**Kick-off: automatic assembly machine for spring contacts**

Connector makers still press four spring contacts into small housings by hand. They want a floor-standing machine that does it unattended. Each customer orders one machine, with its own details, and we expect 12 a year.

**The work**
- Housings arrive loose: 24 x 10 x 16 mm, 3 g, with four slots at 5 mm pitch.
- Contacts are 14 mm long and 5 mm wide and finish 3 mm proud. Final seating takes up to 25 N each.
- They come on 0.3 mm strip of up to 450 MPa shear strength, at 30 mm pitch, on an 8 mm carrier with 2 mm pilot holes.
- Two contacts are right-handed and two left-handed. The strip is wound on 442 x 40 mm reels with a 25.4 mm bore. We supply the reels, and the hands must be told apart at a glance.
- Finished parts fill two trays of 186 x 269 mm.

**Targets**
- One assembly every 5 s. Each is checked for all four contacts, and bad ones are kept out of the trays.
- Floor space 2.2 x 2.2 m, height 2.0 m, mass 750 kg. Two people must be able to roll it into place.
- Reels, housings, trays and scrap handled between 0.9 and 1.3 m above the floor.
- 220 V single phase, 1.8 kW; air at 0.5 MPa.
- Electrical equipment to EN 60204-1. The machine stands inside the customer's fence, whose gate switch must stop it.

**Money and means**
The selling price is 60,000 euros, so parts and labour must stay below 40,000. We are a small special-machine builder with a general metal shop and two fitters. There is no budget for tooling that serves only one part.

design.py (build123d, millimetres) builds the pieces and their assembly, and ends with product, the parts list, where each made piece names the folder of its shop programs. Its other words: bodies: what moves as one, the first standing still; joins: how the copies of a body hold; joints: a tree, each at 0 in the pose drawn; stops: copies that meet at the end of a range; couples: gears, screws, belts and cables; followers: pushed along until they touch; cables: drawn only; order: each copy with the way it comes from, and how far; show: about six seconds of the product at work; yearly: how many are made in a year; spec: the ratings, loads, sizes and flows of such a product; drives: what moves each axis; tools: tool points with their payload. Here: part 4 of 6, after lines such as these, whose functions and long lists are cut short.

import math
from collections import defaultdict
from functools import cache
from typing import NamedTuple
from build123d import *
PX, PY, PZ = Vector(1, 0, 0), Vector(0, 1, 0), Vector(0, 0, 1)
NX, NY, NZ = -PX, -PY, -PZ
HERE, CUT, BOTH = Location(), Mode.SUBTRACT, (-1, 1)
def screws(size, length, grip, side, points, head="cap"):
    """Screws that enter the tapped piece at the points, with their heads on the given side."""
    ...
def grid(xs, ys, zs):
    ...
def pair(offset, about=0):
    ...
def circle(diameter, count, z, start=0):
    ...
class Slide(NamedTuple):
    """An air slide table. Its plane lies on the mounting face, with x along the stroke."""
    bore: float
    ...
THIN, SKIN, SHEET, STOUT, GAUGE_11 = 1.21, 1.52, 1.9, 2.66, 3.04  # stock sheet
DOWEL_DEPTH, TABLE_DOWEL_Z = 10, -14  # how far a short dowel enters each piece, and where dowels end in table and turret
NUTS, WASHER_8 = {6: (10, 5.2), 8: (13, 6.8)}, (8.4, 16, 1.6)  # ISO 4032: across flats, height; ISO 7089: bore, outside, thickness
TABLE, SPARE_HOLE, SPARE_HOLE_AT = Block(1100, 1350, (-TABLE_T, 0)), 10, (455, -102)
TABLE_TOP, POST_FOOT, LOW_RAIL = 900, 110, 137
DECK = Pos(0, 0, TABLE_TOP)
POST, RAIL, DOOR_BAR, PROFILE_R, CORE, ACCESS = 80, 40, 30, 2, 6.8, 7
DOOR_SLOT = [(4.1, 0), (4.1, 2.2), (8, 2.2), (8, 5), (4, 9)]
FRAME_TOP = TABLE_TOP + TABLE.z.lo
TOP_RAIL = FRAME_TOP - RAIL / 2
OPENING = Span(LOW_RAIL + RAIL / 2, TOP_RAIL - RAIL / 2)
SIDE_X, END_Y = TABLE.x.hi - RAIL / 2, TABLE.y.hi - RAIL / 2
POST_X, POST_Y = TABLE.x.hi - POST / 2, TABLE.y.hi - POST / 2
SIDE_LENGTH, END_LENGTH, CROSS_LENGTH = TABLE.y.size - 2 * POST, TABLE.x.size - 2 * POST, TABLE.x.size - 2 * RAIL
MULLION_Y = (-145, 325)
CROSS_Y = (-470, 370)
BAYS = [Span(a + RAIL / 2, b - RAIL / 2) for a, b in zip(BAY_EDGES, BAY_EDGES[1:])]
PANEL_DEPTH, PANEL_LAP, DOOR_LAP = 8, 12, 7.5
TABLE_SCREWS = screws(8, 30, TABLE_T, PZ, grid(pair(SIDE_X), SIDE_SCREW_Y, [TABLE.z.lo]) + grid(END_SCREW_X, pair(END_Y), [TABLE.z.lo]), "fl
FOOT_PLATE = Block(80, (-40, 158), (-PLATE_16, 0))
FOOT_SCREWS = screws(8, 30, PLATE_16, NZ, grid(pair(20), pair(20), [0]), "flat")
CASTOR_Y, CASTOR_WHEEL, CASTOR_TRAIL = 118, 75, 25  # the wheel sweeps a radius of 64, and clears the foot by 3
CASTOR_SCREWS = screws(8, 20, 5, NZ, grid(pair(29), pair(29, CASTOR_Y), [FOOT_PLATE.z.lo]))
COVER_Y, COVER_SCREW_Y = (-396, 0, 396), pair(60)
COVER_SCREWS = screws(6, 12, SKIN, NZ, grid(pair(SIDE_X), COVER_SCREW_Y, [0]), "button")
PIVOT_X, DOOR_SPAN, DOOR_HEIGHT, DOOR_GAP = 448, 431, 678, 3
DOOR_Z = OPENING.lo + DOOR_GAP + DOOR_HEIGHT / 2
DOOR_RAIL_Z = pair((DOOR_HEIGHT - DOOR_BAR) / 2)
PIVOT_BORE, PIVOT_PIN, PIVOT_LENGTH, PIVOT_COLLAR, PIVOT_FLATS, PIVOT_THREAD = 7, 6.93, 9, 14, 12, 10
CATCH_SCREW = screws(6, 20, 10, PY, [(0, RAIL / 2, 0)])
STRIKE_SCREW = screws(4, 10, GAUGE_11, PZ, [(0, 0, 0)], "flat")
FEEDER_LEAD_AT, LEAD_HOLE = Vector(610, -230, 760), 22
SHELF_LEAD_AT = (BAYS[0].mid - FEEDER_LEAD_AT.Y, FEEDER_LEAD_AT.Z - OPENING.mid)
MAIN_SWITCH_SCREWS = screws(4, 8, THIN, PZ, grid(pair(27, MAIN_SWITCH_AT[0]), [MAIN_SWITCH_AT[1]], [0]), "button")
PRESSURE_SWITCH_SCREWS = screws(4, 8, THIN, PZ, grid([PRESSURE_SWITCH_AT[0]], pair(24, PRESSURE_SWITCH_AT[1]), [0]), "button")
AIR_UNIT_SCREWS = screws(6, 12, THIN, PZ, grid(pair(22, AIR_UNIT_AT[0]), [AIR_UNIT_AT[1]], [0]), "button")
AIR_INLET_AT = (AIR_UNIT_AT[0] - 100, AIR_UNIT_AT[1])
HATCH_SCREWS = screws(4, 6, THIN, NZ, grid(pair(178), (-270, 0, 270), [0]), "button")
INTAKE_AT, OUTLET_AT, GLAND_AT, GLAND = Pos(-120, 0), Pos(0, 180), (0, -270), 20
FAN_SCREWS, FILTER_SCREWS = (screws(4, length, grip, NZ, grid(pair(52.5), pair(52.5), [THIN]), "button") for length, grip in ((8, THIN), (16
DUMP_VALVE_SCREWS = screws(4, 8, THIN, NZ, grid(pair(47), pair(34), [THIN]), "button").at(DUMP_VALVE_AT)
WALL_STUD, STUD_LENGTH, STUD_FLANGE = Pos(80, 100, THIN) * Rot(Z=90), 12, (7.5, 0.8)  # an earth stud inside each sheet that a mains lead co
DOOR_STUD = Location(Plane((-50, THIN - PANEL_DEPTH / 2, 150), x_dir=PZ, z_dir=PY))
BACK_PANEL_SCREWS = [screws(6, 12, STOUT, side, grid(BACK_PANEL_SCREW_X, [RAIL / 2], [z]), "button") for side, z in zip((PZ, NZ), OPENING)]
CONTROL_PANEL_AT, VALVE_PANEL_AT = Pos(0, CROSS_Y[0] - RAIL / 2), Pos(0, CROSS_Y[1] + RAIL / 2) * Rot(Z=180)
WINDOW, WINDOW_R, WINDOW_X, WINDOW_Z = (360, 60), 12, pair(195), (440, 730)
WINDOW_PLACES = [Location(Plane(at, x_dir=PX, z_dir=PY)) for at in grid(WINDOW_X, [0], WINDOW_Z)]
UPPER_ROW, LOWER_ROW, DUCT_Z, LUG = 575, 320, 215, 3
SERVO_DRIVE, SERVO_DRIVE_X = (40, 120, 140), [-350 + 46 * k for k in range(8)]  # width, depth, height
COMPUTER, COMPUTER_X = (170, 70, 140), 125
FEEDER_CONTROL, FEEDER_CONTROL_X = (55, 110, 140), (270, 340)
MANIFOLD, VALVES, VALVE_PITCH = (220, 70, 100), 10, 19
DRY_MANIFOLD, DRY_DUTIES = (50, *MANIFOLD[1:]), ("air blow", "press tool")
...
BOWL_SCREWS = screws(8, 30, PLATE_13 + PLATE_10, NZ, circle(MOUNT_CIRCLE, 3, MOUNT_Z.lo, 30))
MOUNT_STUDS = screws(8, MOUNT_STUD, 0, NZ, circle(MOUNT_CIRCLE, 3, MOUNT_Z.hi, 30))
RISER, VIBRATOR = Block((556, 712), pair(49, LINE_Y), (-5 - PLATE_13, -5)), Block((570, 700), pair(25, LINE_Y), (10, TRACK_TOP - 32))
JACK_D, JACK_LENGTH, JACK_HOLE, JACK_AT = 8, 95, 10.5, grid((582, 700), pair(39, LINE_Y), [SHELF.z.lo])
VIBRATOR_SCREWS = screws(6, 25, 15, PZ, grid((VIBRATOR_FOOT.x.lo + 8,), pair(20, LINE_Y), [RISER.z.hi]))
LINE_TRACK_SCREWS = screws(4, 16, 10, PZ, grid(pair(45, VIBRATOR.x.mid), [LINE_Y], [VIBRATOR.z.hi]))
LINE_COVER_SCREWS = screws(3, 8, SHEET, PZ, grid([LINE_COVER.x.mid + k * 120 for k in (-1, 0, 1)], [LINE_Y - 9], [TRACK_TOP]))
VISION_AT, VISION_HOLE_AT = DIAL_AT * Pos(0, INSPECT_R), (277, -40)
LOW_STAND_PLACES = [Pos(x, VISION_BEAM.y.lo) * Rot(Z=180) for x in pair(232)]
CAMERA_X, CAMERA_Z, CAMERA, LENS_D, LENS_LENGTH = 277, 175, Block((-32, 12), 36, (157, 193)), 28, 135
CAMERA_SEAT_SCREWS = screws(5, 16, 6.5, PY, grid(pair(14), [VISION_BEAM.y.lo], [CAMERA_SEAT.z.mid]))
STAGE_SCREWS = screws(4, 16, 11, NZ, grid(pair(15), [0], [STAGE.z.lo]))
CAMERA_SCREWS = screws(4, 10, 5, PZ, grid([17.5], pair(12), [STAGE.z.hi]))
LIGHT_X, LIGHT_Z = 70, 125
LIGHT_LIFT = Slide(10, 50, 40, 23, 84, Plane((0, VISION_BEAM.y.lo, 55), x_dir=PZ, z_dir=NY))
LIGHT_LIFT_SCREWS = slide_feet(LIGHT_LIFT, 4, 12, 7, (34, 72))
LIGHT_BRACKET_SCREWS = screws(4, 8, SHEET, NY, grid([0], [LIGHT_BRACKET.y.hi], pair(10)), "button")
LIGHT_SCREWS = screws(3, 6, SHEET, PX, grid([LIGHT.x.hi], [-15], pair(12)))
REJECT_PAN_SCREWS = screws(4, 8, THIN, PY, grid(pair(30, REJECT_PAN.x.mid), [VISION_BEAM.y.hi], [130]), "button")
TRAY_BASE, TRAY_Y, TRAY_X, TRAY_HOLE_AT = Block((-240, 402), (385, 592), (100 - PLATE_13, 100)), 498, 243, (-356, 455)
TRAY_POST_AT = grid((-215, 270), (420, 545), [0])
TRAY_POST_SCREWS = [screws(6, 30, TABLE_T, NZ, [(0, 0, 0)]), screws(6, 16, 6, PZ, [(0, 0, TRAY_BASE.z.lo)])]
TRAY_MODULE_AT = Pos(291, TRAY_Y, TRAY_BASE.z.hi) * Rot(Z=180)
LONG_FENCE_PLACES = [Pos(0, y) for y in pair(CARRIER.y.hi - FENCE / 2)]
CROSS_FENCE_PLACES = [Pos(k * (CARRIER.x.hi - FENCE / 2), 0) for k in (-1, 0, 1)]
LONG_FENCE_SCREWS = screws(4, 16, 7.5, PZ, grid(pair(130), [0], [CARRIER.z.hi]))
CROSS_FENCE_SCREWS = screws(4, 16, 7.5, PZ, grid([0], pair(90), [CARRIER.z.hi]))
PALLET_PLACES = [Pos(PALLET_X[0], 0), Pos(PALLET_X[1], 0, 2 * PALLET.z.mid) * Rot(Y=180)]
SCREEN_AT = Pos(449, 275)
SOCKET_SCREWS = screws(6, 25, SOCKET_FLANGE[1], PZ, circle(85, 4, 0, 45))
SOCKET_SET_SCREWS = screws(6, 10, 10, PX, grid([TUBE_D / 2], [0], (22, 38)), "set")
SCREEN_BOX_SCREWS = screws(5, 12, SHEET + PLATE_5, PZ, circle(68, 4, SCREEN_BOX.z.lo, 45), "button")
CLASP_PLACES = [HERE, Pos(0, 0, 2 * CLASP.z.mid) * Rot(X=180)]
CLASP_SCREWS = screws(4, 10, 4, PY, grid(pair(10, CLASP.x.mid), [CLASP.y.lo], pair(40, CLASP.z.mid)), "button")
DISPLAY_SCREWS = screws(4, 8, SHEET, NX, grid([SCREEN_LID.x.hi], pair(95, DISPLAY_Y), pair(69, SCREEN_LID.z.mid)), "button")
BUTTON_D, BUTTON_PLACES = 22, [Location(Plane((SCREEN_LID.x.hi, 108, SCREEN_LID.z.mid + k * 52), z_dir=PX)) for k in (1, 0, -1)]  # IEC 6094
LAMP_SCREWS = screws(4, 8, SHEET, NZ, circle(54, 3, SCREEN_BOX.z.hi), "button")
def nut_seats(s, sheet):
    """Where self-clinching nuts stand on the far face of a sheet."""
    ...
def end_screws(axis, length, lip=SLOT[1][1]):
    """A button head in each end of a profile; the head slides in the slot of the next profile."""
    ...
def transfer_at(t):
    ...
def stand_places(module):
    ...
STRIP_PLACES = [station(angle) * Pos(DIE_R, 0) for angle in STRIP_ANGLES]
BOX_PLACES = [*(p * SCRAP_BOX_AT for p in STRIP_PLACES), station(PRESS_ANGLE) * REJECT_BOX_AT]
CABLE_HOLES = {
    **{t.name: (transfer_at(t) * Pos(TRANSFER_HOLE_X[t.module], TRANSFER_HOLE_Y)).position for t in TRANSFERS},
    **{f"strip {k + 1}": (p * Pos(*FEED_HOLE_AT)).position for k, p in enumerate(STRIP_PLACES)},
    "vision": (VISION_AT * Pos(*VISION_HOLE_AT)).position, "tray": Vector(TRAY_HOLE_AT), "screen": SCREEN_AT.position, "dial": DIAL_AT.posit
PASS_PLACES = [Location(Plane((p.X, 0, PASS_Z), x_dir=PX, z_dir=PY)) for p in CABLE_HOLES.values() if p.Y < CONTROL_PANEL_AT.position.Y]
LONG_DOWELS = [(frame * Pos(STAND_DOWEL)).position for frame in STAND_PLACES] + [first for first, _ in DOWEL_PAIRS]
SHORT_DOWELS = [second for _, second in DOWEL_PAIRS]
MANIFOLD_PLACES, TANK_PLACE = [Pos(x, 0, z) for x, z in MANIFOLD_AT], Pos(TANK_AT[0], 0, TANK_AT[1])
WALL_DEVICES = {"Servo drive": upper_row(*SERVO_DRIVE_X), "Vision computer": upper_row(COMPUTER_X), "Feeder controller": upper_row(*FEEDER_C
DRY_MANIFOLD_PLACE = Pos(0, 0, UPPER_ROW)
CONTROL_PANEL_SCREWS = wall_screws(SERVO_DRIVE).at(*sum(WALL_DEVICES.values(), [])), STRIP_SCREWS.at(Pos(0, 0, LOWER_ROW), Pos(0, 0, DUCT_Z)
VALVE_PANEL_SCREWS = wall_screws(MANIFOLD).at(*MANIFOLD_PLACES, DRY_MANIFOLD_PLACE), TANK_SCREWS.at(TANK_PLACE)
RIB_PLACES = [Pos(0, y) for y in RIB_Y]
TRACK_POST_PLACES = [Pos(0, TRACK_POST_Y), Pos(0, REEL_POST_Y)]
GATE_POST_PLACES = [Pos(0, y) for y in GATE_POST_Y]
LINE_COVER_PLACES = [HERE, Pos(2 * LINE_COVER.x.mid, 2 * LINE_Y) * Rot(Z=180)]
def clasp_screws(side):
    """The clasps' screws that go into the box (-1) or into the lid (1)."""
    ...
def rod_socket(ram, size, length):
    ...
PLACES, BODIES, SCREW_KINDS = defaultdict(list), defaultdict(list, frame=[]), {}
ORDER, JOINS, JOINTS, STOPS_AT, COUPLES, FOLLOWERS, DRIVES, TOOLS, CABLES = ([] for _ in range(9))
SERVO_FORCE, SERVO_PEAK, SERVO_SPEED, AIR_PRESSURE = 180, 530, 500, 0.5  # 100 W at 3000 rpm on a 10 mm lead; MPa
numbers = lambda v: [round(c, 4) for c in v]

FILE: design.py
class Bench:
    """A sub-assembly: its copies, the bodies they move with, and the steps that put them together."""

    def __init__(self, name, frame=HERE, body="frame"):
        self.name, self.frame, self.body, self.steps = name, Location(frame), body, []

    def point(self, *p):
        return (self.frame * Pos(Vector(*p))).position

    def way(self, direction):
        return self.point(direction) - self.frame.position

    def copy(self, piece, at=HERE, body=None):
        PLACES[piece].append(self.frame * at)
        BODIES[body or self.body].append(f"{piece}-{len(PLACES[piece])}")
        return BODIES[body or self.body][-1]

    def step(self, names, side=PZ, travel=120):
        self.steps.append({"put": list(names), "from": numbers(self.way(side)), "travel": travel})
        return names

    def put(self, piece, side=PZ, at=HERE, body=None, travel=120):
        return self.step([self.copy(piece, at, body)], side, travel)[0]

    def put_all(self, piece, places, side=PZ, travel=120):
        return self.step([self.copy(piece, at) for at in places], side, travel)

    def screw(self, *joints, body=None, reached_by=()):
        """reached_by: the further moves, outward, of screws that stand under something."""
        for s in joints:
            piece = f"{s.head.capitalize()} screw M{s.size}x{s.length}"
            SCREW_KINDS[piece] = s
            sides = defaultdict(list)
            for at in s.places:
                sides[tuple(numbers(Plane(at).z_dir))].append(self.copy(piece, at, body))
            for side, names in sides.items():
                self.step(names, Vector(side), s.length + 8)
                if reached_by:
                    self.steps[-1] = {"put": names, "path": [numbers(self.way(move)) for move in (Vector(side) * (s.length + 8), *reached_by)]}

    def clinch(self, sheet, thickness, *joints):
        """Presses self-clinching nuts into a sheet."""
        for s in joints:
            sides = defaultdict(list)
            for at in nut_seats(s, thickness):
                sides[tuple(numbers(Plane(at).z_dir))].append(at)
            for side, places in sides.items():
                JOINS.extend([nut, sheet, "press"] for nut in self.put_all(f"Clinch nut M{s.size}", places, Vector(side), 10))

    def earth(self, at):
        side = Plane(at).z_dir
        self.put("Lock washer", side, at)
        self.put("Earth lug", side, at * Pos(0, 0, LOCK_WASHER[2]))
        self.screw(EARTH_STUD.at(at))

    def put_earthed(self, piece, at, stud, travel):
        """Slides in a sheet that has a stud welded on inside, with the earth lug under its nut."""
        panel, side = self.aside(piece.lower(), at), Plane(stud).z_dir
        sheet = panel.put(piece)
        JOINS.append([panel.put("Earth stud", side, stud, travel=20), sheet, "weld"])  # capacitor discharge; it is masked for coating
        for part, z in (("Lock washer", 0), ("Earth lug", LOCK_WASHER[2]), ("Nut M6", EARTH_STUD.grip)):
            panel.put(part, side, stud * Pos(0, 0, STUD_FLANGE[1] + z), travel=20)
        self.mount(panel, travel=travel)
        return sheet

    def dowels(self, piece, seat, points, z):
        """Presses dowels into a copy from above, until their lower ends are at z."""
        JOINS.extend([pin, seat, "press"] for pin in self.put_all(piece, [Pos(*tuple(p)[:2], z) for p in points], travel=40))

    def aside(self, name, at=HERE, body=None):
        return Bench(f"{self.name} {name}", self.frame * at, body or self.body)

    def mount(self, unit, side=PZ, travel=150):
        ORDER.append({"group": unit.name, "steps": unit.steps})
        self.step([f"@{unit.name}"], side, travel)

    def hand_in(self, unit, *moves):
        """A unit that the operator changes; moves are its way out."""
        ORDER.append({"group": unit.name, "steps": unit.steps})
        self.steps.append({"put": [f"@{unit.name}"], "path": [numbers(move) for move in moves]})

    def hinge(self, name, at, axis, **more):
        JOINTS.append({"name": name, "type": "hinge", "on": self.body, "moves": name, "at": numbers(self.point(at)), "axis": numbers(self.way(axis)), **more})

    def guide(self, name, at, axis, span, ends):
        JOINTS.append({"name": name, "type": "slide", "on": self.body, "moves": name, "at": numbers(self.point(at)), "axis": numbers(self.way(axis)), "range": list(span)})
        STOPS_AT.extend({"joint": name, "at": end, "between": list(ends)} for end in span)

    def slide(self, name, at, axis, span, ends, by, rated, peak, speed):
        self.guide(name, at, axis, span, ends)
        DRIVES.append({"joint": name, "by": list(by), "rated": rated, "peak": peak, "speed": speed, "brake": False})

    def cylinder(self, piece, size, name, side, speed=200, travel=120):
        """Fits a slide table or a compact cylinder; its moving half is the body of the new joint."""
        twin = isinstance(size, Slide)
        halves = self.step([self.copy(piece), self.copy(piece + (" table" if twin else " rod"), body=name)], side, travel)
        force = round((1 + twin) * AIR_PRESSURE * math.pi * size.bore ** 2 / 4)
        self.slide(name, size.plane.origin, size.plane.x_dir if twin else size.plane.z_dir, (0, size.stroke), halves, halves, force, force, speed)
        return halves


def servo_axis(bench, name, kind, module, x):
    """A ball screw module with its coupling and motor; x is where the carriage stands."""
    run, face, turning = carriage_run(module), Pos(module.length, 0), f"{name} screw"
    rail, carriage, screw, *_ = bench.step([bench.copy(f"{kind} module"), bench.copy(f"{kind} carriage", Pos(x, 0), name), bench.copy(f"{kind} ball screw", body=turning),
                                            bench.copy(f"{kind} support bearing"), bench.copy(f"{kind} fixed bearing", Pos(module.length - MODULE_BELL, 0))])
    bench.put("Coupling", PX, face, turning)
    motor = bench.step([bench.copy("Servo motor", face), bench.copy("Servo rotor", face, turning)], PX)
    bench.screw(SERVO_SCREWS.at(face))
    bench.screw(COUPLING_SCREWS.at(face), body=turning)
    bench.slide(name, (x, 0, SCREW_Z), PX, (run.lo - x, run.hi - x), (rail, carriage), motor, SERVO_FORCE, SERVO_PEAK, SERVO_SPEED)
    bench.hinge(turning, (module.length, 0, SCREW_Z), PX)
    COUPLES.append({"follows": turning, "drive": name, "ratio": -360 / SCREW_LEAD, "between": [screw, carriage], "unit": True})


def slot_nuts(joint):
    return [(joint.size, Plane(p * Pos(0, 0, -joint.grip))) for p in joint.places]


DOOR_PLACES = {f"{end} {hand} door": Rot(Z=turn) * Pos(s * PIVOT_X, -END_Y, DOOR_Z) * Rot(Y=90 - 90 * s) for end, turn in (("front", 0), ("back", 180)) for hand, s in (("left", -1), ("right", 1))}
END_FRAMES = {"front": Pos(0, -END_Y), "back": Rot(Z=180) * Pos(0, -END_Y)}
PIVOT_SEATS = [screws(8, PIVOT_THREAD, 0, side, grid(pair(PIVOT_X), [0], [z])) for side, z in zip((PZ, NZ), OPENING)]
COVER_PLACES = [Pos(0, y, LOW_RAIL - RAIL / 2) for y in COVER_Y]
SLOT_NUTS = sum(map(slot_nuts, (TABLE_SCREWS.at(DECK), COVER_SCREWS.at(*COVER_PLACES), CATCH_SCREW.at(*(f * Pos(0, 0, LOW_RAIL) for f in END_FRAMES.values())),
                                *(s.at(*END_FRAMES.values()) for s in PIVOT_SEATS), *(s.at(CONTROL_PANEL_AT, VALVE_PANEL_AT) for s in BACK_PANEL_SCREWS))), [])
WALL_PLACES = {s: [Location(Plane((s * (SIDE_X + PANEL_DEPTH / 2), bay.mid, OPENING.mid), x_dir=NY * s, z_dir=NX * s)) for bay in BAYS] for s in BOTH}
EARTHED_PANELS = {"Shelf panel": WALL_PLACES[1][0], "Switch panel": WALL_PLACES[1][2], "Vent panel": WALL_PLACES[-1][2]}
INTAKE_PLACE = WALL_PLACES[-1][0] * INTAKE_AT


def loaded_rail(piece, middle, axis, length):
    """A profile with the slot nuts that lie along it, and its end screws."""
    rail, middle = Bench(f"{piece} {len(PLACES[piece]) + 1}".lower()), Vector(middle)
    rail.put(piece, at=Pos(middle))
    for size, seat in SLOT_NUTS:
        offset = seat.origin - middle
        if abs(offset.dot(axis)) < length / 2 and (offset - axis * offset.dot(axis) - seat.z_dir * RAIL / 2).length < 0.01:
            side = axis if offset.dot(axis) >= 0 else -axis
            rail.steps.append((abs(offset.dot(axis)), f"Slot nut M{size}", side, Location(Plane(seat.origin, x_dir=axis.cross(seat.z_dir), z_dir=seat.z_dir))))
    rail.steps, nuts = rail.steps[:1], sorted(rail.steps[1:], key=lambda n: n[0])
    for out, nut, side, at in nuts:
        rail.put(nut, side, at, travel=length / 2 - out + 30)
    rail.screw(end_screws(axis, length).at(Pos(middle)))
    return rail


def build_door(name, at):
    door = Bench(name, at, name)
    door.put("Door stile")
    for z in DOOR_RAIL_Z:
        bar = door.aside(f"rail {1 + (z > 0)}", Pos(-DOOR_SPAN / 2, 0, z))
        piece = bar.put("Door rail")
        bar.screw(end_screws(PX, DOOR_SPAN - DOOR_BAR, DOOR_SLOT[1][1]))
        door.mount(bar, PZ if z > 0 else NZ, 60)
        if z < 0:
            panel = door.put_earthed("Door panel", HERE, DOOR_STUD, DOOR_HEIGHT + 20)
    door.put("Door stile", at=Pos(-DOOR_SPAN, 0), travel=DOOR_HEIGHT + 20)
    JOINS.append([door.put("Door pull", NY), panel, "snap"])
    down = NZ * round(door.way(PZ).Z)
    seat = Location(Plane(Vector(-DOOR_SPAN, DOOR_BAR / 2) + down * DOOR_RAIL_Z[1], x_dir=PX, z_dir=PY))
    door.put("Door slot nut", down, seat, travel=40)
    strike = door.put("Door strike", PY, seat)
    door.screw(STRIKE_SCREW.at(seat))
    return door, piece, strike


def bare_panel(piece, at, joints):
    panel = Bench(piece.lower(), at)
    sheet = panel.put(piece)
    panel.clinch(sheet, STOUT, *joints)
    JOINS.extend([trim, sheet, "snap"] for trim in panel.put_all("Edge trim", WINDOW_PLACES, NY))
    return panel, sheet


def build_back_panels(machine):
    panel, sheet = bare_panel("Control panel", CONTROL_PANEL_AT, CONTROL_PANEL_SCREWS)
    JOINS.extend([grommet, sheet, "snap"] for grommet in panel.put_all("Wall grommet", PASS_PLACES, NY))
    for piece, places in WALL_DEVICES.items():
        panel.put_all(piece, places, NY)
        panel.screw(wall_screws(SERVO_DRIVE).at(*places))
    rail = panel.put("DIN rail", NY, Pos(0, 0, LOWER_ROW))
    panel.screw(STRIP_SCREWS.at(Pos(0, 0, LOWER_ROW)))
    for piece, (x, *_) in RAIL_DEVICES.items():
        for k in range(1 + (piece == "Contactor")):
            JOINS.append([panel.put(piece, NY, Pos(x + k * CONTACTOR_PITCH, 0, LOWER_ROW)), rail, "snap"])
    panel.put("Wire duct", NY, Pos(0, 0, DUCT_Z))
    panel.screw(STRIP_SCREWS.at(Pos(0, 0, DUCT_Z)))
    panel.earth(PANEL_EARTH)
    panel.put_all("Cover spacer", SPACER_SEATS.places, NY)
    machine.mount(panel, NY, 300)
    cover = machine.aside("panel cover", CONTROL_PANEL_AT)
    cover.put("Panel cover")
    cover.put("Fan", NX, COVER_FAN_AT)
    cover.screw(FAN_SCREWS.at(COVER_FAN_AT))
    machine.mount(cover, NY, 300)
    machine.screw(PANEL_COVER_SCREWS.at(CONTROL_PANEL_AT))
    panel, _ = bare_panel("Valve panel", VALVE_PANEL_AT, VALVE_PANEL_SCREWS)
    panel.put_all("Valve manifold", MANIFOLD_PLACES, NY)
    panel.put("Dry manifold", NY, DRY_MANIFOLD_PLACE)
    panel.put("Air tank", NY, TANK_PLACE)
    panel.screw(*VALVE_PANEL_SCREWS)
    machine.mount(panel, PY, 400)
    for at, inward in ((CONTROL_PANEL_AT, PY), (VALVE_PANEL_AT, NY)):
        machine.screw(*(s.at(at) for s in BACK_PANEL_SCREWS), reached_by=(inward * 100, PZ * FRAME_TOP))


def build_cabinet(machine):
    for s, panels in ((1, ("Shelf panel", "Side panel", "Switch panel")), (-1, ("Fan panel", "Hatch panel", "Vent panel"))):
        wall = Bench("right wall" if s > 0 else "left wall")
        wall.mount(loaded_rail("Side rail", (s * SIDE_X, 0, LOW_RAIL), PY, SIDE_LENGTH))
        for y in MULLION_Y:
            wall.mount(loaded_rail("Mullion", (s * SIDE_X, y, OPENING.mid), PZ, OPENING.size), PY, SIDE_LENGTH)
        sheets = []
        for piece, at in zip(panels, WALL_PLACES[s]):
            if piece == "Hatch panel":
                panel = wall.aside("hatch", at)
                panel.clinch(panel.put(piece), THIN, HATCH_SCREWS)
                panel.put("Hatch", NZ)
                panel.screw(HATCH_SCREWS)
                wall.mount(panel, travel=OPENING.size + 30)
            elif piece in EARTHED_PANELS:
                sheets.append(wall.put_earthed(piece, at, WALL_STUD, OPENING.size + 30))
            else:
                sheets.append(wall.put(piece, at=at, travel=OPENING.size + 30))
        wall.mount(loaded_rail("Side rail", (s * SIDE_X, 0, TOP_RAIL), PY, SIDE_LENGTH), PY, SIDE_LENGTH + 50)
        at = WALL_PLACES[s][2]
        if s > 0:
            wall.step([wall.copy("Main switch", at), wall.copy("Main switch knob", at)], PX)
            JOINS.extend([wall.put("Panel grommet", PX, WALL_PLACES[s][k] * Pos(hole)), sheets[k], "snap"] for k, hole in ((0, SHELF_LEAD_AT), (2, AIR_INLET_AT)))
            wall.put("Pressure switch", PX, at)
            wall.put("Air unit", PX, at)
            wall.put("Dump valve", NX, at)
            wall.screw(*(joint.at(at) for joint in (MAIN_SWITCH_SCREWS, PRESSURE_SWITCH_SCREWS, AIR_UNIT_SCREWS, DUMP_VALVE_SCREWS)))
        else:
            wall.put("Fan", PX, INTAKE_PLACE)
            wall.put("Fan filter", NX, INTAKE_PLACE)
            wall.screw(FILTER_SCREWS.at(INTAKE_PLACE))
            wall.put("Cable gland", NX, at * Pos(*GLAND_AT) * Rot(X=180))
            wall.put("Gland nut", PX, at * Pos(*GLAND_AT, THIN))
        machine.mount(wall, PY, SIDE_LENGTH + 100)
        if s > 0:
            for y, z in ((y, z) for y in CROSS_Y for z in (LOW_RAIL, TOP_RAIL)):
                machine.mount(loaded_rail("Cross rail", (0, y, z), PX, CROSS_LENGTH), PY if y > 0 else NY, 300)
    posts = {}
    for k, (sx, sy) in enumerate(((-1, -1), (1, -1), (1, 1), (-1, 1))):
        corner = Pos(sx * POST_X, sy * POST_Y, POST_FOOT)
        posts[sx, sy] = machine.put("Corner post", at=corner * Rot(Z=90 * k), travel=FRAME_TOP)
        foot = machine.aside(f"foot {k + 1}", corner * Rot(Z=90 + 90 * sy))
        foot.put("Foot plate")
        foot.step([foot.copy("Castor"), foot.copy("Castor fork", body=f"castor {k + 1}")], NZ)
        foot.hinge(f"castor {k + 1}", (0, CASTOR_Y, FOOT_PLATE.z.lo), PZ)
        foot.screw(CASTOR_SCREWS)
        machine.mount(foot, NZ, 60)
        machine.screw(FOOT_SCREWS.at(foot.frame))
        leg = foot.aside("leg")
        leg.put("Levelling foot", at=Pos(0, 0, -POST_FOOT))
        leg.put("Nut M16", at=Pos(0, 0, FOOT_PLATE.z.lo) * Rot(X=180))
        machine.mount(leg, NZ, 140)
    build_back_panels(machine)
    corner = Vector(END_LENGTH / 2 - PIVOT_X + PROFILE_R, RAIL / 2 - PROFILE_R)
    wide_open = 180 - math.degrees(math.asin((DOOR_BAR / 2 + PROFILE_R) / corner.length) + math.atan2(corner.Y, corner.X))
    for end, frame in END_FRAMES.items():
        for z, seats in zip((LOW_RAIL, TOP_RAIL), PIVOT_SEATS):
            rail = loaded_rail("End rail", frame.position + PZ * z, PX, END_LENGTH)
            rail.put_all("Door pivot", seats.at(frame).places, PZ if z == LOW_RAIL else NZ, 30)
            if z == LOW_RAIL:
                catch = rail.put("Door catch", at=frame * Pos(0, 0, z))
                rail.screw(CATCH_SCREW.at(frame * Pos(0, 0, z)))
            machine.mount(rail, travel=FRAME_TOP - z + 60)
            for name, at in DOOR_PLACES.items():
                if z == LOW_RAIL and name.startswith(end):
                    door, bar, strike = build_door(name, at)
                    machine.mount(door, travel=FRAME_TOP)
                    machine.hinge(name, at.position, door.way(PZ), range=[0, round(wide_open, 1)], holds_by=[strike, catch])  # the catch's magnet holds it shut
                    post = posts[tuple(1 if c > 0 else -1 for c in tuple(at.position)[:2])]
                    STOPS_AT.extend([{"joint": name, "at": 0, "between": [strike, catch]}, {"joint": name, "at": round(wide_open, 1), "between": [bar, post]}])


def build_tray_table(deck):
    base = deck.aside("tray table")
    base.put("Tray base")
    axis = base.aside("axis", TRAY_MODULE_AT)
    x = TRAY_MODULE_AT.position.X - TRAY_X
    servo_axis(axis, "tray", "Wide", WIDE, x)
    base.mount(axis)
    base.screw(module_screws(WIDE).at(TRAY_MODULE_AT))
    base.put_all("Tray post", map(Pos, TRAY_POST_AT), NZ)
    base.screw(TRAY_POST_SCREWS[1].at(*map(Pos, TRAY_POST_AT)))
    at = Pos(TRAY_X, TRAY_Y, TRAY_BASE.z.hi)
    top = base.aside("carrier", at, "tray")
    carrier = top.put("Tray carrier")
    top.put_all("Long fence", LONG_FENCE_PLACES)
    top.screw(LONG_FENCE_SCREWS.at(*LONG_FENCE_PLACES))
    base.mount(top)
    base.screw(carriage_screws(WIDE).at(at), body="tray")
    base.step([base.copy("Cross fence", at * p, "tray") for p in CROSS_FENCE_PLACES])
    base.screw(CROSS_FENCE_SCREWS.at(*(at * p for p in CROSS_FENCE_PLACES)), body="tray")
    JOINS.extend([base.put("Tray pallet", at=at * p, body="tray"), carrier, "rests"] for p in PALLET_PLACES)
    deck.mount(base)
    deck.screw(TRAY_POST_SCREWS[0].at(*map(Pos, TRAY_POST_AT)))


def build_indexer(deck):
    drive = deck.aside("gearmotor", DIAL_AT)
    drive.put("Motor foot")
    motor = drive.step([drive.copy("Gearmotor"), drive.copy("Gearmotor shaft", body="dial motor")], NY, 300)
    drive.screw(GEARHEAD_SCREWS)
    small = drive.put("Motor pulley", PY, body="dial motor")
    drive.screw(PULLEY_SCREWS[1], body="dial motor")
    deck.mount(drive, NZ)
    deck.screw(MOTOR_FOOT_SCREWS.at(DIAL_AT))
    deck.put("Cam sensor", at=DIAL_AT)
    deck.screw(CAM_SENSOR_SCREWS.at(DIAL_AT))
    unit = deck.aside("indexer", DIAL_AT)
    _, turret, cam = unit.step([unit.copy("Indexer"), unit.copy("Indexer turret", body="dial"), unit.copy("Indexer camshaft", body="camshaft")])
    large = unit.put("Cam pulley", PY, body="camshaft")
    unit.put("Flag cam", NY, FLAG_AT, "camshaft")
    unit.screw(PULLEY_SCREWS[0], FLAG_SCREW.at(FLAG_AT), body="camshaft")
    JOINS.append([unit.put("Dowel 4x20", at=Pos(DIAL_DOWEL), body="dial"), turret, "press"])
    deck.mount(unit)
    deck.screw(INDEXER_SCREWS.at(DIAL_AT))
    belt = unit.copy("Belt")
    deck.steps.append({"put": [belt], "in_place": "wound"})  # the endless belt is bent through the table's slot and slipped over the pulleys
    guard = deck.aside("belt guard", DIAL_AT)
    guard.clinch(guard.put("Belt guard"), SHEET, GUARD_SCREWS)
    deck.mount(guard, PY, 100)
    deck.put("Motor guard", PY, DIAL_AT)
    deck.screw(GUARD_SCREWS.at(DIAL_AT), reached_by=(NZ * MOTOR_GUARD.z.size,))
    unit.hinge("dial", (0, 0, DIAL_Z.lo), NZ)
    unit.hinge("camshaft", (CAM_X, 0, CAM_Z), PY)
    unit.hinge("dial motor", (CAM_X, MOTOR_FACE, MOTOR_Z), PY)
    COUPLES.extend([{"follows": "camshaft", "drive": "dial", "ratio": STOPS, "between": [cam, turret], "unit": True},  # the mean ratio: the cam moves the dial for 270 degrees and locks it for 90
                    {"follows": "dial motor", "drive": "camshaft", "between": [small, large], "belt": belt}])
    # 4.9 N m on the camshaft, at the cam's steepest; 1300 rpm. The brake stops the rotor within 3 turns: 72 of the dwell's 90 degrees.
    DRIVES.append({"joint": "dial", "by": motor, "rated": 13, "peak": 20, "speed": 65, "brake": True})

def build_dial(deck):
    dial = deck.aside("dial", DIAL_AT, "dial")
    plate = dial.put("Dial")
    JOINS.extend([pin, plate, "press"] for pin in dial.put_all("Dowel 4x30", [p * Pos(at) for p in NEST_PLACES for at in NEST_DOWELS]))
    dial.put_all("Nest base", NEST_PLACES)
    nests = dial.put_all("Nest", NEST_PLACES)
    dial.screw(NEST_SCREWS.at(*NEST_PLACES))
    JOINS.extend([part, nest, "rests"] for part, nest in zip(dial.put_all("Housing", NEST_PLACES[2:]), nests[2:]))
    deck.mount(dial)
    deck.screw(DIAL_SCREWS.at(DIAL_AT), body="dial")
    top = deck.aside("fixed disc", DIAL_AT)
    top.put("Fixed disc")
    for angle, piece in zip(SENSOR_ANGLES, ("Sensor block", "Entry sensor block")):
        turn = Rot(Z=angle)
        top.put(piece, at=turn)
        top.screw(SENSOR_BLOCK_SCREWS.at(turn))
        top.put("Fibre head", NX.rotate(Axis.Z, angle), turn * Location(Plane((SENSOR_STEP.x.hi, 0, FIBRE_Z), x_dir=PY, z_dir=NX)), travel=40)
    blow = top.aside("air blow", Rot(Z=BLOW_ANGLE))
    blow.put("Blow arm")
    blow.put("Dirt shield", NZ)
    blow.screw(SHIELD_SCREWS)
    blow.put("Blow nozzle", at=NOZZLE.places[0])
    blow.put("Blow post", at=Pos(BLOW_POST_R, 0), travel=160)
    blow.screw(BLOW_ARM_SCREW)
    top.mount(blow)
    top.screw(BLOW_POST_SCREW.at(Rot(Z=BLOW_ANGLE)))
    deck.mount(top)
    deck.screw(DISC_SCREWS.at(DIAL_AT))


def build_cutter(deck, k, at):
    unit, cutter, feed, pin = deck.aside(f"strip station {k}", at), f"cutter {k}", f"feed {k}", f"feed pin {k}"
    unit.dowels("Dowel 4x20", unit.put("Station base"), DIE_BASE_DOWELS + FEED_BASE_DOWELS, BASE_T - DOWEL_DEPTH)
    press = unit.aside("cutter")
    press.put("Cutter plate")
    press.put_all("Cutter rib", RIB_PLACES, NX)
    press.screw(RIB_BACK_SCREW.at(*RIB_PLACES))
    press.cylinder("Cutter cylinder", CUTTER, cutter, PX, 50)
    press.screw(CUTTER_SCREWS)
    blade = press.put("Cutting block", PX, body=cutter)
    JOINS.append([press.put("Pilot", PX, PILOT_AT, cutter, 20), blade, "glue"])  # retaining compound
    press.put("Rod screw", PX, ROD_SCREW.places[0], cutter)
    unit.dowels("Dowel 4x20", unit.put("Die base"), DIE_BASE_DOWELS, DIE_BASE.z.hi - DOWEL_DEPTH)
    seat = unit.put("Die seat")
    unit.screw(DIE_BASE_SCREWS, *DIE_SEAT_SCREWS)
    plunger = unit.step([unit.copy("Stripper", STRIPPER_AT), unit.copy("Stripper pin", STRIPPER_AT, f"stripper {k}")], PX, 60)
    unit.guide(f"stripper {k}", STRIPPER_AT.position, PX, (0, STRIPPER_STROKE), plunger)
    FOLLOWERS.append({"joint": f"stripper {k}", "between": [plunger[1], blade], "toward": -1})
    unit.mount(press, travel=200)
    unit.screw(CUTTER_PLATE_SCREWS, RIB_FOOT_SCREW.at(*RIB_PLACES))
    unit.dowels("Dowel 4x20", seat, DIE_DOWELS, DIE_COVER.z.hi - 2 * DOWEL_DEPTH)
    unit.put("Die cover")
    unit.put("Channel lid")
    unit.put("Scrap chute", PX)
    unit.screw(DIE_COVER_SCREWS, CHANNEL_LID_SCREWS, CHUTE_SCREWS)
    unit.put("Feed base")
    unit.screw(FEED_BASE_SCREWS)
    top = unit.aside("feed")
    top.put("Feed plate")
    top.put("Feed track")
    top.put("Feed cover", PX)
    top.screw(FEED_COVER_SCREWS)
    top.cylinder("Feed slide", FEED, feed, PZ)
    top.screw(FEED_TRACK_SCREWS, FEED_SCREWS)
    slider = top.aside("slider", body=feed)
    slider.put("Feed slider")
    ram = slider.aside("pin")
    ram.cylinder("Pin cylinder", PIN_RAM, pin, PX, 100)
    ram.put("Feed pin", NX, rod_socket(PIN_RAM, *FEED_PIN_THREAD).places[0], pin)
    slider.mount(ram, PX)
    slider.screw(PIN_RAM_SCREWS)
    top.mount(slider)
    top.screw(FEED_SLIDER_SCREWS, body=feed)
    unit.mount(top)
    unit.screw(FEED_PLATE_SCREWS)
    deck.mount(unit, travel=250)
    deck.screw(BASE_SCREWS.at(at))


def build_straightener(deck, k, at):
    unit, name, reel_at = deck.aside(f"straightener {k}", at), f"reel {k}", REEL_PLACES[k - 1]
    unit.put("Track bar")
    unit.step([unit.copy(piece, p) for piece, p in zip(("Track post", "Reel post"), TRACK_POST_PLACES)])
    unit.screw(POST_FOOT_SCREW.at(*TRACK_POST_PLACES))
    arm = unit.aside("arm", reel_at)
    hub = arm.put("Bearing housing")
    inner = []
    for z, side in ((HUB_Z.lo, NZ), (HUB_Z.hi - BEARING_WIDTH, PZ)):
        rings = arm.step([arm.copy("Bearing outer ring", Pos(0, 0, z)), arm.copy("Bearing inner ring", Pos(0, 0, z), name)], side)
        JOINS.append([rings[0], hub, "press"])
        inner.append(rings[1])
        if side == NZ:
            arm.put("Bearing spacer", body=name)
    felt = arm.put("Drag felt")
    JOINS.append([felt, hub, "glue"])
    spindle = arm.put("Reel spindle", body=name)
    JOINS.extend([piece, spindle, "press"] for piece in inner)
    arm.put("End washer", NZ, body=name)
    arm.screw(SPINDLE_SCREW, body=name)
    arm.put("Reel arm", NZ)
    arm.screw(HUB_SCREWS)
    arm.hinge(name, (0, 0, HUB_Z.mid), PZ, holds_by=[felt, spindle])
    unit.mount(arm)
    unit.screw(ARM_SCREW.at(reel_at))
    deck.mount(unit, travel=250)
    deck.screw(TRACK_BAR_SCREWS.at(at))
    deck.put("Straightening track", at=at)
    deck.screw(POST_TOP_SCREW.at(*(at * p for p in TRACK_POST_PLACES)))
    deck.put_all("Strip guide", [at * p for p in GUIDE_PLACES])
    deck.screw(GUIDE_SCREWS.at(*(at * p for p in GUIDE_PLACES)))
    deck.put("Reel disc", at=at * reel_at, body=name)
    deck.screw(REEL_DISC_SCREWS.at(at * reel_at), body=name)


def load_reel(deck, k, at):
    name, reel_at = f"reel {k}", REEL_PLACES[k - 1]
    reel, left_hand = deck.aside(name, at * reel_at, name), k > 2  # the left-hand contact comes on a reel whose core shows in its upper flange
    lower = reel.put("Reel flange", at=Pos(0, 0, REEL_Z.lo))
    core = reel.put("Stepped core" if left_hand else "Reel core")
    upper = reel.put("Reel ring" if left_hand else "Reel flange", at=Pos(0, 0, REEL_Z.hi - FLANGE_T))
    JOINS.extend([flange, core, "glue"] for flange in (lower, upper))
    deck.hand_in(reel, PZ * (SPINDLE_TOP - REEL_Z.lo + 2), reel.way(PX) * REEL_D)
    deck.put("Collar", at=at * reel_at, body=name)
    deck.screw(COLLAR_SCREW.at(at * reel_at), body=name)


def head_offset(t):
    return OUT_OFFSET if t.module == LONG else 0


def build_transfer(deck, t):
    unit, offset = deck.aside(t.name, transfer_at(t)), head_offset(t)
    lift, grip, stands = f"{t.name} lift", f"{t.name} grip", stand_places(t.module)
    unit.put("Long beam" if offset else "Beam")
    unit.put_all("Stand", stands, PY)
    unit.screw(beam_screws(STAND_HEIGHT).at(*stands))
    axis = unit.aside("axis", MODULE_AT)
    servo_axis(axis, t.name, "Long" if offset else "Short", t.module, t.tool - t.start + offset)
    unit.mount(axis, NY)
    unit.put("Chain anchor", PY, Pos(ANCHOR_X[t.module], 0))
    unit.screw(module_screws(t.module).at(MODULE_AT), ANCHOR_SCREWS.at(Pos(ANCHOR_X[t.module], 0)))
    at = Pos(t.tool - t.start, 0)
    head, top = unit.aside("head", at, t.name), Pos(offset, 0, (OUT_PLATE if offset else HEAD_PLATE).z.hi)
    head.put("Outfeed plate" if offset else "Head plate")
    head.cylinder(*(("Press slide", PRESS_SLIDE) if t.head == "press" else ("Lift slide", LIFT)), lift, NY, 300)
    head.put("Check valve", PX, (PRESS_PORT if t.head == "press" else LIFT_PORT).places[0])
    head.put("Chain plate", at=top)
    head.screw(LIFT_SCREWS, CHAIN_SCREWS.at(top))
    unit.mount(head, NY)
    unit.screw(carriage_screws(SHORT).at(at * Pos(offset, 0) * MODULE_AT), body=t.name)
    tool = unit.aside("tool", at, lift)
    if t.head == "press":
        tool.put("Press holder")
        tip, height = tool.put("Press block", NZ), PRESS_FACE.z.lo
        tool.screw(PRESS_BLOCK_SCREWS)
        tool.put("Suction cup", NZ, CUP.places[0])
        tool.put("Vacuum ejector", PZ, EJECTOR.places[0])
    else:
        kind, height = t.head.capitalize(), (CONTACT_JAWS if t.head == "contact" else HOUSING_JAWS)[2]
        tool.put("Gripper seat")
        tool.cylinder("Grip slide", GRIP, grip, NY)
        tip = tool.put(f"{kind} anvil", NY)
        tool.screw(GRIP_SCREWS, FIXED_JAW_SCREWS)
        jaw = tool.put(f"{kind} jaw", NY, body=grip)
        if t.head == "contact":  # without a contact, the jaw's pad shuts on the anvil's face
            JOINTS[-1]["range"][1] = round(CONTACT_JAWS[1] - CONTACT_JAWS[0], 2)
            STOPS_AT[-1].update(at=JOINTS[-1]["range"][1], between=[jaw, tip])
        tool.screw(JAW_SCREWS, body=grip)
    TOOLS.append({"on": tip, "at": numbers(tool.point(0, 0, height)), "payload_kg": 0.05})
    unit.mount(tool, NY)
    unit.screw(SEAT_SCREWS.at(at) if t.head != "press" else PRESS_HOLDER_SCREWS.at(at), body=lift)
    deck.mount(unit, travel=400)
    under, behind = (STAND_SCREWS._replace(places=(p,)).at(*(transfer_at(t) * at for at in stands)) for p in STAND_SCREWS.places)
    deck.screw(under, reached_by=(unit.way(NX * 16), unit.way(PY * 40), PZ * 400))
    deck.screw(behind)


def build_punch(deck):
    unit = deck.aside("holding punch", station(PRESS_ANGLE))
    unit.put("Punch base")
    unit.cylinder("Punch cylinder", PUNCH_RAM, "punch", PZ, 300)
    unit.screw(PUNCH_RAM_SCREWS)
    unit.put("Holding punch", at=rod_socket(PUNCH_RAM, *PUNCH_THREAD).places[0], body="punch")
    deck.mount(unit)
    deck.screw(PUNCH_BASE_SCREWS.at(station(PRESS_ANGLE)))


def build_housing_feed(deck):
    unit = deck.aside("escapement", ESCAPEMENT_AT)
    unit.put("Escapement plate")
    unit.put_all("Escapement post", GATE_POST_PLACES, NZ)
    unit.screw(GATE_POST_SCREW.at(*GATE_POST_PLACES))
    unit.cylinder("Escapement slide", GATE, "escapement", PZ)
    unit.put("Escapement track")
    unit.put("Shuttle", body="escapement")
    unit.screw(GATE_SCREWS, FIXED_TRACK_SCREWS)
    unit.screw(SHUTTLE_SCREWS, body="escapement")
    unit.put("Escapement base", NZ)
    unit.screw(POST_FOOT_SCREW.at(*GATE_POST_PLACES))
    deck.mount(unit, travel=200)
    deck.screw(GATE_BASE_SCREWS.at(ESCAPEMENT_AT))
    shelf = deck.put("Shelf", PX, travel=200)
    JOINS.append([deck.put("Shelf grommet", at=Pos(FEEDER_LEAD_AT.X, FEEDER_LEAD_AT.Y, SHELF.z.hi) * Rot(X=180)), shelf, "press"])
    deck.put_all("Shelf hanger", map(Pos, HANGER_AT), NX, 110)
    deck.screw(SHELF_SCREWS)
    on_jacks = lambda piece, z: deck.put_all(piece, [Pos(x, y, z) for x, y, _ in JACK_AT])
    nut, shim = NUTS[JACK_D][1], WASHER_8[2]
    for piece, z in (("Jack stud", SHELF.z.lo + JACK_LENGTH), ("Nut M8", SHELF.z.hi), ("Nut M8", RISER.z.lo - shim - nut), ("Washer M8", RISER.z.lo - shim)):
        on_jacks(piece, z)
    line = deck.aside("linear feeder")
    line.put("Feeder riser")
    line.put("Linear vibrator")
    line.screw(VIBRATOR_SCREWS)
    line.put("Linear track")
    line.screw(LINE_TRACK_SCREWS)
    line.put_all("Track cover", LINE_COVER_PLACES)
    line.screw(LINE_COVER_SCREWS.at(*LINE_COVER_PLACES))
    deck.mount(line, travel=300)
    on_jacks("Washer M8", RISER.z.hi)
    on_jacks("Nut M8", RISER.z.hi + shim)
    deck.put("Bowl plate", at=BOWL_AT)
    bowl = deck.aside("bowl feeder", BOWL_AT)
    bowl.step([bowl.copy("Bowl drive"), bowl.copy("Bowl")])
    bowl.put_all("Rubber mount", [Pos(p.position.X, p.position.Y) for p in MOUNT_STUDS.places], NZ, 50)
    deck.mount(bowl, travel=300)
    deck.screw(BOWL_SCREWS.at(BOWL_AT))


def build_vision(deck):
    unit = deck.aside("vision", VISION_AT)
    unit.put("Vision beam")
    stands = [VISION_AT * p for p in LOW_STAND_PLACES]
    deck.put_all("Low stand", stands)
    deck.screw(STAND_SCREWS.at(*stands))
    unit.put("Reject pan", PY)
    unit.screw(REJECT_PAN_SCREWS)
    for s, hand in zip(BOTH, ("left", "right")):
        at, turn, name = Pos(s * CAMERA_X, 0), Rot(Z=90 - 90 * s), f"{hand} light"
        lift = unit.aside(f"{name} lift", Pos(s * LIGHT_X, 0))
        lift.cylinder("Light slide", LIGHT_LIFT, name, NY)
        light = lift.aside("lamp", Pos(0, 0, LIGHT_Z) * Rot(Y=90 - 90 * s), name)
        light.put("Light bracket")
        light.put("Backlight", NX)
        light.screw(LIGHT_SCREWS)
        lift.mount(light, NY)
        lift.screw(LIGHT_BRACKET_SCREWS.at(Pos(0, 0, LIGHT_Z)), body=name)
        unit.mount(lift, NY)
        camera = unit.aside(f"{hand} camera", at)
        camera.put("Camera seat")
        camera.put("Camera stage", at=turn)
        camera.put("Camera" if s > 0 else "Small camera", at=turn)
        camera.screw(STAGE_SCREWS, CAMERA_SCREWS.at(turn))
        camera.put("Lens", NX * s, turn)
        unit.mount(camera, NY)
        unit.screw(LIGHT_LIFT_SCREWS.at(Pos(s * LIGHT_X, 0)), CAMERA_SEAT_SCREWS.at(at))
    deck.mount(unit, travel=250)
    deck.screw(beam_screws(LOW_STAND_HEIGHT).at(*stands))


def build_screen(deck):
    deck.put("Tube socket", at=SCREEN_AT)
    deck.screw(SOCKET_SCREWS.at(SCREEN_AT))
    post = deck.aside("screen post", SCREEN_AT)
    JOINS.append([post.put("Screen tube"), post.put("Tube cap"), "weld"])  # TIG fillet
    case = post.aside("box")
    box = case.put("Screen box")
    JOINS.append([case.put("Screen brace", PX), box, "weld"])  # TIG stitches along the floor and up both sides
    case.clinch(box, SHEET, clasp_screws(-1))
    post.mount(case)
    post.step([post.copy(piece) for piece in ("Lamp foot", "Green lamp", "Yellow lamp", "Red lamp", "Lamp cap")])
    post.screw(SCREEN_BOX_SCREWS, LAMP_SCREWS)
    lid = post.aside("lid")
    lid.clinch(lid.put("Screen lid"), SHEET, clasp_screws(1))
    lid.step([lid.copy("Touchscreen"), lid.copy("Screen glass")], PX)
    lid.screw(DISPLAY_SCREWS)
    for piece, at in zip(("Stop button", "Start button", "Warning lamp"), BUTTON_PLACES):
        lid.put(piece, PX, at)
    lid.put_all("Button nut", [at * Pos(0, 0, -SHEET) * Rot(X=180) for at in BUTTON_PLACES], NX)
    post.mount(lid, PX)
    for at, side in zip(CLASP_PLACES, (PY, NY)):
        post.put("Lid clasp", side, at)
    post.screw(CLASP_SCREWS.at(*CLASP_PLACES))
    deck.mount(post)
    deck.screw(SOCKET_SET_SCREWS.at(SCREEN_AT))


def build_machine():
    machine = Bench("machine")
    build_cabinet(machine)
    top = Bench("top", DECK)
    table = top.put("Table")
    JOINS.extend([grommet, table, "press"] for grommet in top.put_all("Table grommet", [Pos(p.X, p.Y, TABLE.z.lo) for p in CABLE_HOLES.values()], NZ))
    top.earth(TABLE_EARTH)
    top.dowels("Dowel 4x30", table, LONG_DOWELS, TABLE_DOWEL_Z)
    top.dowels("Dowel 4x20", table, SHORT_DOWELS, TABLE_DOWEL_Z)
    for piece, at in zip(("Dowel 8x30", "Diamond pin"), INDEXER_DOWELS):
        top.dowels(piece, table, [DIAL_AT.position + at], TABLE_DOWEL_Z)
    build_tray_table(top)
    build_indexer(top)
    machine.mount(top, travel=300)
    machine.screw(TABLE_SCREWS.at(DECK))
    deck = Bench("deck", DECK)
    deck.steps = machine.steps
    locators = deck.put_all("Box locator", BOX_PLACES)
    deck.screw(LOCATOR_SCREWS.at(*BOX_PLACES))
    for k, at in enumerate(STRIP_PLACES, 1):
        build_cutter(deck, k, at)
    build_punch(deck)
    build_dial(deck)
    for k, at in enumerate(STRIP_PLACES, 1):
        build_straightener(deck, k, at)
    build_housing_feed(deck)
    build_vision(deck)
    for t in TRANSFERS:
        build_transfer(deck, t)
    build_screen(deck)
    for k, at in enumerate(STRIP_PLACES, 1):
        load_reel(deck, k, at)
    for k, (at, locator) in enumerate(zip(BOX_PLACES, locators), 1):
        box, scrap = deck.aside(f"box {k}", at * Pos(0, 0, LOCATOR_RECESS.z.lo)), k <= len(STRIP_PLACES)
        floor = box.put("Box floor")
        JOINS.extend([[floor, box.put("Scrap box"), "weld"], [floor, locator, "rests"]])  # TIG, along the outside edge
        way_out = (PX.rotate(Axis.Z, BOX_WAY) * 200, PX * 400) if scrap else (Vector(101, 65), PX.rotate(Axis.Z, 45) * 400)  # the rejects' box passes between two stands first
        deck.hand_in(box, PZ * (LOCATOR_RECESS.z.size + 1), *map(box.way, way_out))
    machine.put_all("Bottom cover", COVER_PLACES, NZ, 5)
    machine.screw(COVER_SCREWS.at(*COVER_PLACES))
    ORDER.extend(machine.steps)


build_machine()


def copies(piece, shape):
    return [place * shape for place in PLACES[piece]]


# ================================================================ Cables and air tubes
# A cylinder's two tubes are drawn as one, a lead with all its cores as one, and both end at their port or socket without fitting or plug
POWER, ENCODER, SIGNAL, TUBE, FIBRE = (5, "#202020 rubber"), (4.5, "#3c3c40 rubber"), (3, "#606064 rubber"), (4, "#3060c0 plastic"), (2.2, "#202020 plastic")
MAINS, CORD, HOSE, EARTH = (8, "#202020 rubber"), (4, "#303034 rubber"), (8, "#3060c0 plastic"), (3, "#58a028 plastic")
TRUNK, BRANCH, FEED_LEAD, DRY_HOSE = (3.6, "#202020 plastic"), (3, "#202020 plastic"), (7, "#202020 rubber"), (6, "#3060c0 plastic")  # single cores of 2.5 and 1.5 mm2; 3 x 1 mm2
BEND, LANE_R, LANES, STAND_OFF = 4, 11, 12, 45  # bend radius in diameters; lanes round a table hole; room before a panel
LOOP_RISE = 40  # a head's lines stand up this far at both ends of their loop, as slack for the whole stroke
PANEL_Y = {-1: CONTROL_PANEL_AT.position.Y, 1: VALVE_PANEL_AT.position.Y}
taken = defaultdict(int)


def lead(kind, *runs):
    """Each run is a body and the corners that the cable takes on it; between two runs it hangs free."""
    through = []
    for body, corners in runs:
        corners = [p for k, p in enumerate(corners) if k == 0 or (p - corners[k - 1]).length > 1]
        ways = [(b - a).normalized() for a, b in zip(corners, corners[1:])]
        points = [(corners[0], ways[0])]
        for corner, before, after in zip(corners[1:], ways, ways[1:]):
            reach = BEND * kind[0] * math.tan(math.radians(before.get_angle(after)) / 2)
            points += [(corner - before * reach, before), (corner + after * reach, after)]
        points.append((corners[-1], ways[-1]))
        through += [[body, [round(c, 1) for c in p], [round(c, 3) for c in way]] for k, (p, way) in enumerate(points) if k == 0 or (p - points[k - 1][0]).length > 1]
    CABLES.append({"d": kind[0], "finish": kind[1], "through": through})


def turn(name, count):
    """The next of so many places."""
    taken[name] += 1
    return (taken[name] - 1) % count


def at_height(p, z):
    return Vector(p.X, p.Y, z)


def on(frame, *points):
    return [(Location(frame) * Pos(Vector(p))).position for p in points]


def socket(piece, index=0, end=1, row=0):
    """Where a lead ends on the top (end 1) or the bottom (-1) of a device on the control panel."""
    if piece in WALL_DEVICES:
        _, depth, height = {"Servo drive": SERVO_DRIVE, "Vision computer": COMPUTER, "Feeder controller": FEEDER_CONTROL}[piece]
        return (CONTROL_PANEL_AT * WALL_DEVICES[piece][index] * Pos(0, pair(depth / 5, -0.6 * depth)[row], end * (height / 2 + SOCKET))).position
    x, width, _, height = RAIL_DEVICES[piece]
    count = width // 8
    tier, k = divmod(turn((piece, index, end), 3 * count), count)
    x += index * CONTACTOR_PITCH + (k - (count - 1) / 2) * 8 * (end > 0)
    return (CONTROL_PANEL_AT * Pos(x, 9 * tier - 28, LOWER_ROW + end * height / 2)).position


@cache
def valve(duty):
    """Each duty has a valve of its own."""
    if duty in DRY_DUTIES:
        at, count, k = DRY_MANIFOLD_PLACE, len(DRY_DUTIES), DRY_DUTIES.index(duty)
    else:
        manifold, k = divmod(turn("valve", VALVES * len(MANIFOLD_PLACES)), VALVES)
        at, count = MANIFOLD_PLACES[manifold], VALVES
    return (VALVE_PANEL_AT * at * Pos((k - (count - 1) / 2) * VALVE_PITCH, -0.8 * MANIFOLD[1], MANIFOLD[2] / 2 - 5)).position


def source(kind, duty):
    return valve(duty) if kind is TUBE else socket("Controller")


def through_cabinet(start, end):
    """The corners from a point under the table, through the panels' windows, down to the top of a device."""
    zone = lambda p: (p.Y > PANEL_Y[1]) - (p.Y < PANEL_Y[-1])
    in_window = lambda x: math.copysign(min(max(abs(x), 40), 360), x)
    low, high = (z + 5 * (turn(z, 6) - 2.5) for z in WINDOW_Z)
    level, corners = high if end.Z > UPPER_ROW else low, [at_height(start, high)]
    if zone(start) != zone(end) or level == low:
        if zone(start):
            x = in_window(start.X)
            corners += [Vector(x, PANEL_Y[zone(start)] + s * zone(start) * STAND_OFF, high) for s in (1, -1)][abs(x - start.X) < 1:]
        if level == low and not zone(start):
            corners = [at_height(start, low)]
        elif level == low:
            corners.append(at_height(corners[-1], low))
        before = Vector(in_window(end.X), PANEL_Y[zone(end)] - zone(end) * STAND_OFF, level)
        corners += [before] * ((before - corners[-1]).length > STAND_OFF)
    return [*corners, at_height(end, level), end]


def drop(kind, hole, corners, end, *moving, fall=0):
    """A lead that runs to a hole in the table and on to its device. It takes the nearest free lane in the hole."""
    centre = CABLE_HOLES[hole]
    come = math.degrees(math.atan2(corners[-1].Y - centre.Y, corners[-1].X - centre.X))
    k = min((k for k in range(LANES) if not taken[hole, k]), key=lambda k: abs((360 * k / LANES - come + 180) % 360 - 180))
    taken[hole, k] += 1
    above = at_height(centre + circle(2 * LANE_R, LANES, 0)[k], corners[-1].Z - fall)
    corners = [*corners, above]
    if centre.Y < PANEL_Y[-1]:  # over the cover's roof, and through the panel
        level = PASS_Z + above.Y - centre.Y
        corners += [at_height(above, level), Vector(above.X, PANEL_Y[-1] + STAND_OFF, level)]
    lead(kind, *moving, ("frame", [*corners, *through_cabinet(corners[-1], end)]))

def wire_transfer(k, t):
    frame, length, top = DECK * transfer_at(t), t.module.length, (OUT_PLATE if head_offset(t) else HEAD_PLATE).z.hi + GAUGE_11 + 5
    servo_y, servo_z, beam_top = BEAM_Y.lo - SCREW_Z + 8, BEAM_Z.mid + SERVO / 2 + 5, BEAM_Z.hi + 4
    hole, anchor = TRANSFER_HOLE_X[t.module], ANCHOR_X[t.module]
    for row, (kind, x) in enumerate(zip((POWER, ENCODER), SERVO_SOCKETS)):
        y = BEAM_Y.hi + 9 + 6 * row
        drop(kind, t.name, on(frame, (length + x, servo_y, servo_z), (length + x, y, servo_z), (length + 25, y, servo_z), (length - 25, y, beam_top), (hole + 55, y, beam_top)), socket("Servo drive", k, row=row))
    x, y = length - MODULE_BELL - 24, BEAM_Y.lo - 12
    drop(SIGNAL, t.name, on(frame, (x, y, beam_top + 2), (x, y, beam_top + 16), (x, BEAM_Y.hi + 3, beam_top + 16), (x - 45, BEAM_Y.hi + 3, beam_top), (hole + 25, BEAM_Y.hi + 3, beam_top)), socket("Controller"))
    head, lift, side = frame * Pos(t.tool - t.start, 0), f"{t.name} lift", (PRESS_SLIDE if t.head == "press" else LIFT).width / 2
    if t.head == "press":
        tools = [(TUBE, [(x, 0, PRESS_TOE.z.hi + EJECTOR_HEIGHT + z) for x, z in ((CUP_X, 0), (CUP_X, 18), (-48, 18))])]
    else:
        tools = [(kind, [(-20, SEAT.y.lo - 6, z), (-48, SEAT.y.lo - 6, z)]) for kind, z in ((TUBE, 250), (SIGNAL, 262))]
    ports = [(TUBE, 290), (SIGNAL, 275)]
    for j, (kind, start) in enumerate(ports + tools):
        tie = Vector(head_offset(t) + 8 - 9 * j, CHAIN_HOLE_Y - 20, top)
        if j < len(ports):
            hand, y = -1 if head_offset(t) else 1, HEAD_Y.lo - 7
            out = hand * (side + 20 + 6 * j)
            first, runs = [(hand * side, y, start), (out, y, start), (out, y, top)], []
            if kind is TUBE:  # it leaves the check valve upward
                first = [(side + CHECK_NECK[0], y, start + CHECK_NECK[1]), (side + CHECK_NECK[0], y, top + 8)]
        else:
            first, runs = [(-48, 30 + 6 * j, top), (-30, 30 + 6 * j, top)], [(lift, on(head, *start))]
        runs.append((t.name, on(head, *first, tie, tie + PZ * LOOP_RISE)))
        x = anchor + 15 - 9 * j
        drop(kind, t.name, on(frame, (x, ANCHOR.y.hi + 3, top + LOOP_RISE), (x, ANCHOR.y.hi + 3, ANCHOR.z.lo)), source(kind, lift if j < len(ports) else f"{t.name} tool"), *runs, fall=110)


def wire_strip_station(k, at):
    frame, side = DECK * at, FEED_PLATE.x.hi
    for kind, x in ((TUBE, -100), (SIGNAL, -85)):
        drop(kind, TRANSFERS[k + 1].name, on(frame, (x, -CUTTER.width / 2, CUTTER_Z), (x, -80, CUTTER_Z)), source(kind, f"cutter {k}"), fall=40)
    for kind, y, out in ((TUBE, -112, 30), (SIGNAL, -80, 34)):
        drop(kind, f"strip {k}", on(frame, (side, y, FEED_PLATE.z.hi + 7), (side + out, y, FEED_PLATE.z.hi + 7)), source(kind, f"feed {k}"), fall=70)
    for kind, y in zip((TUBE, SIGNAL), pair(3, FEED_WALL.y.mid)):
        drop(kind, f"strip {k}", on(frame, (side + 35, y - 50, PIN_Z - 25)), source(kind, f"feed pin {k}"), (f"feed {k}", on(frame, (side, y, PIN_Z), (side + 8, y, PIN_Z))), fall=70)
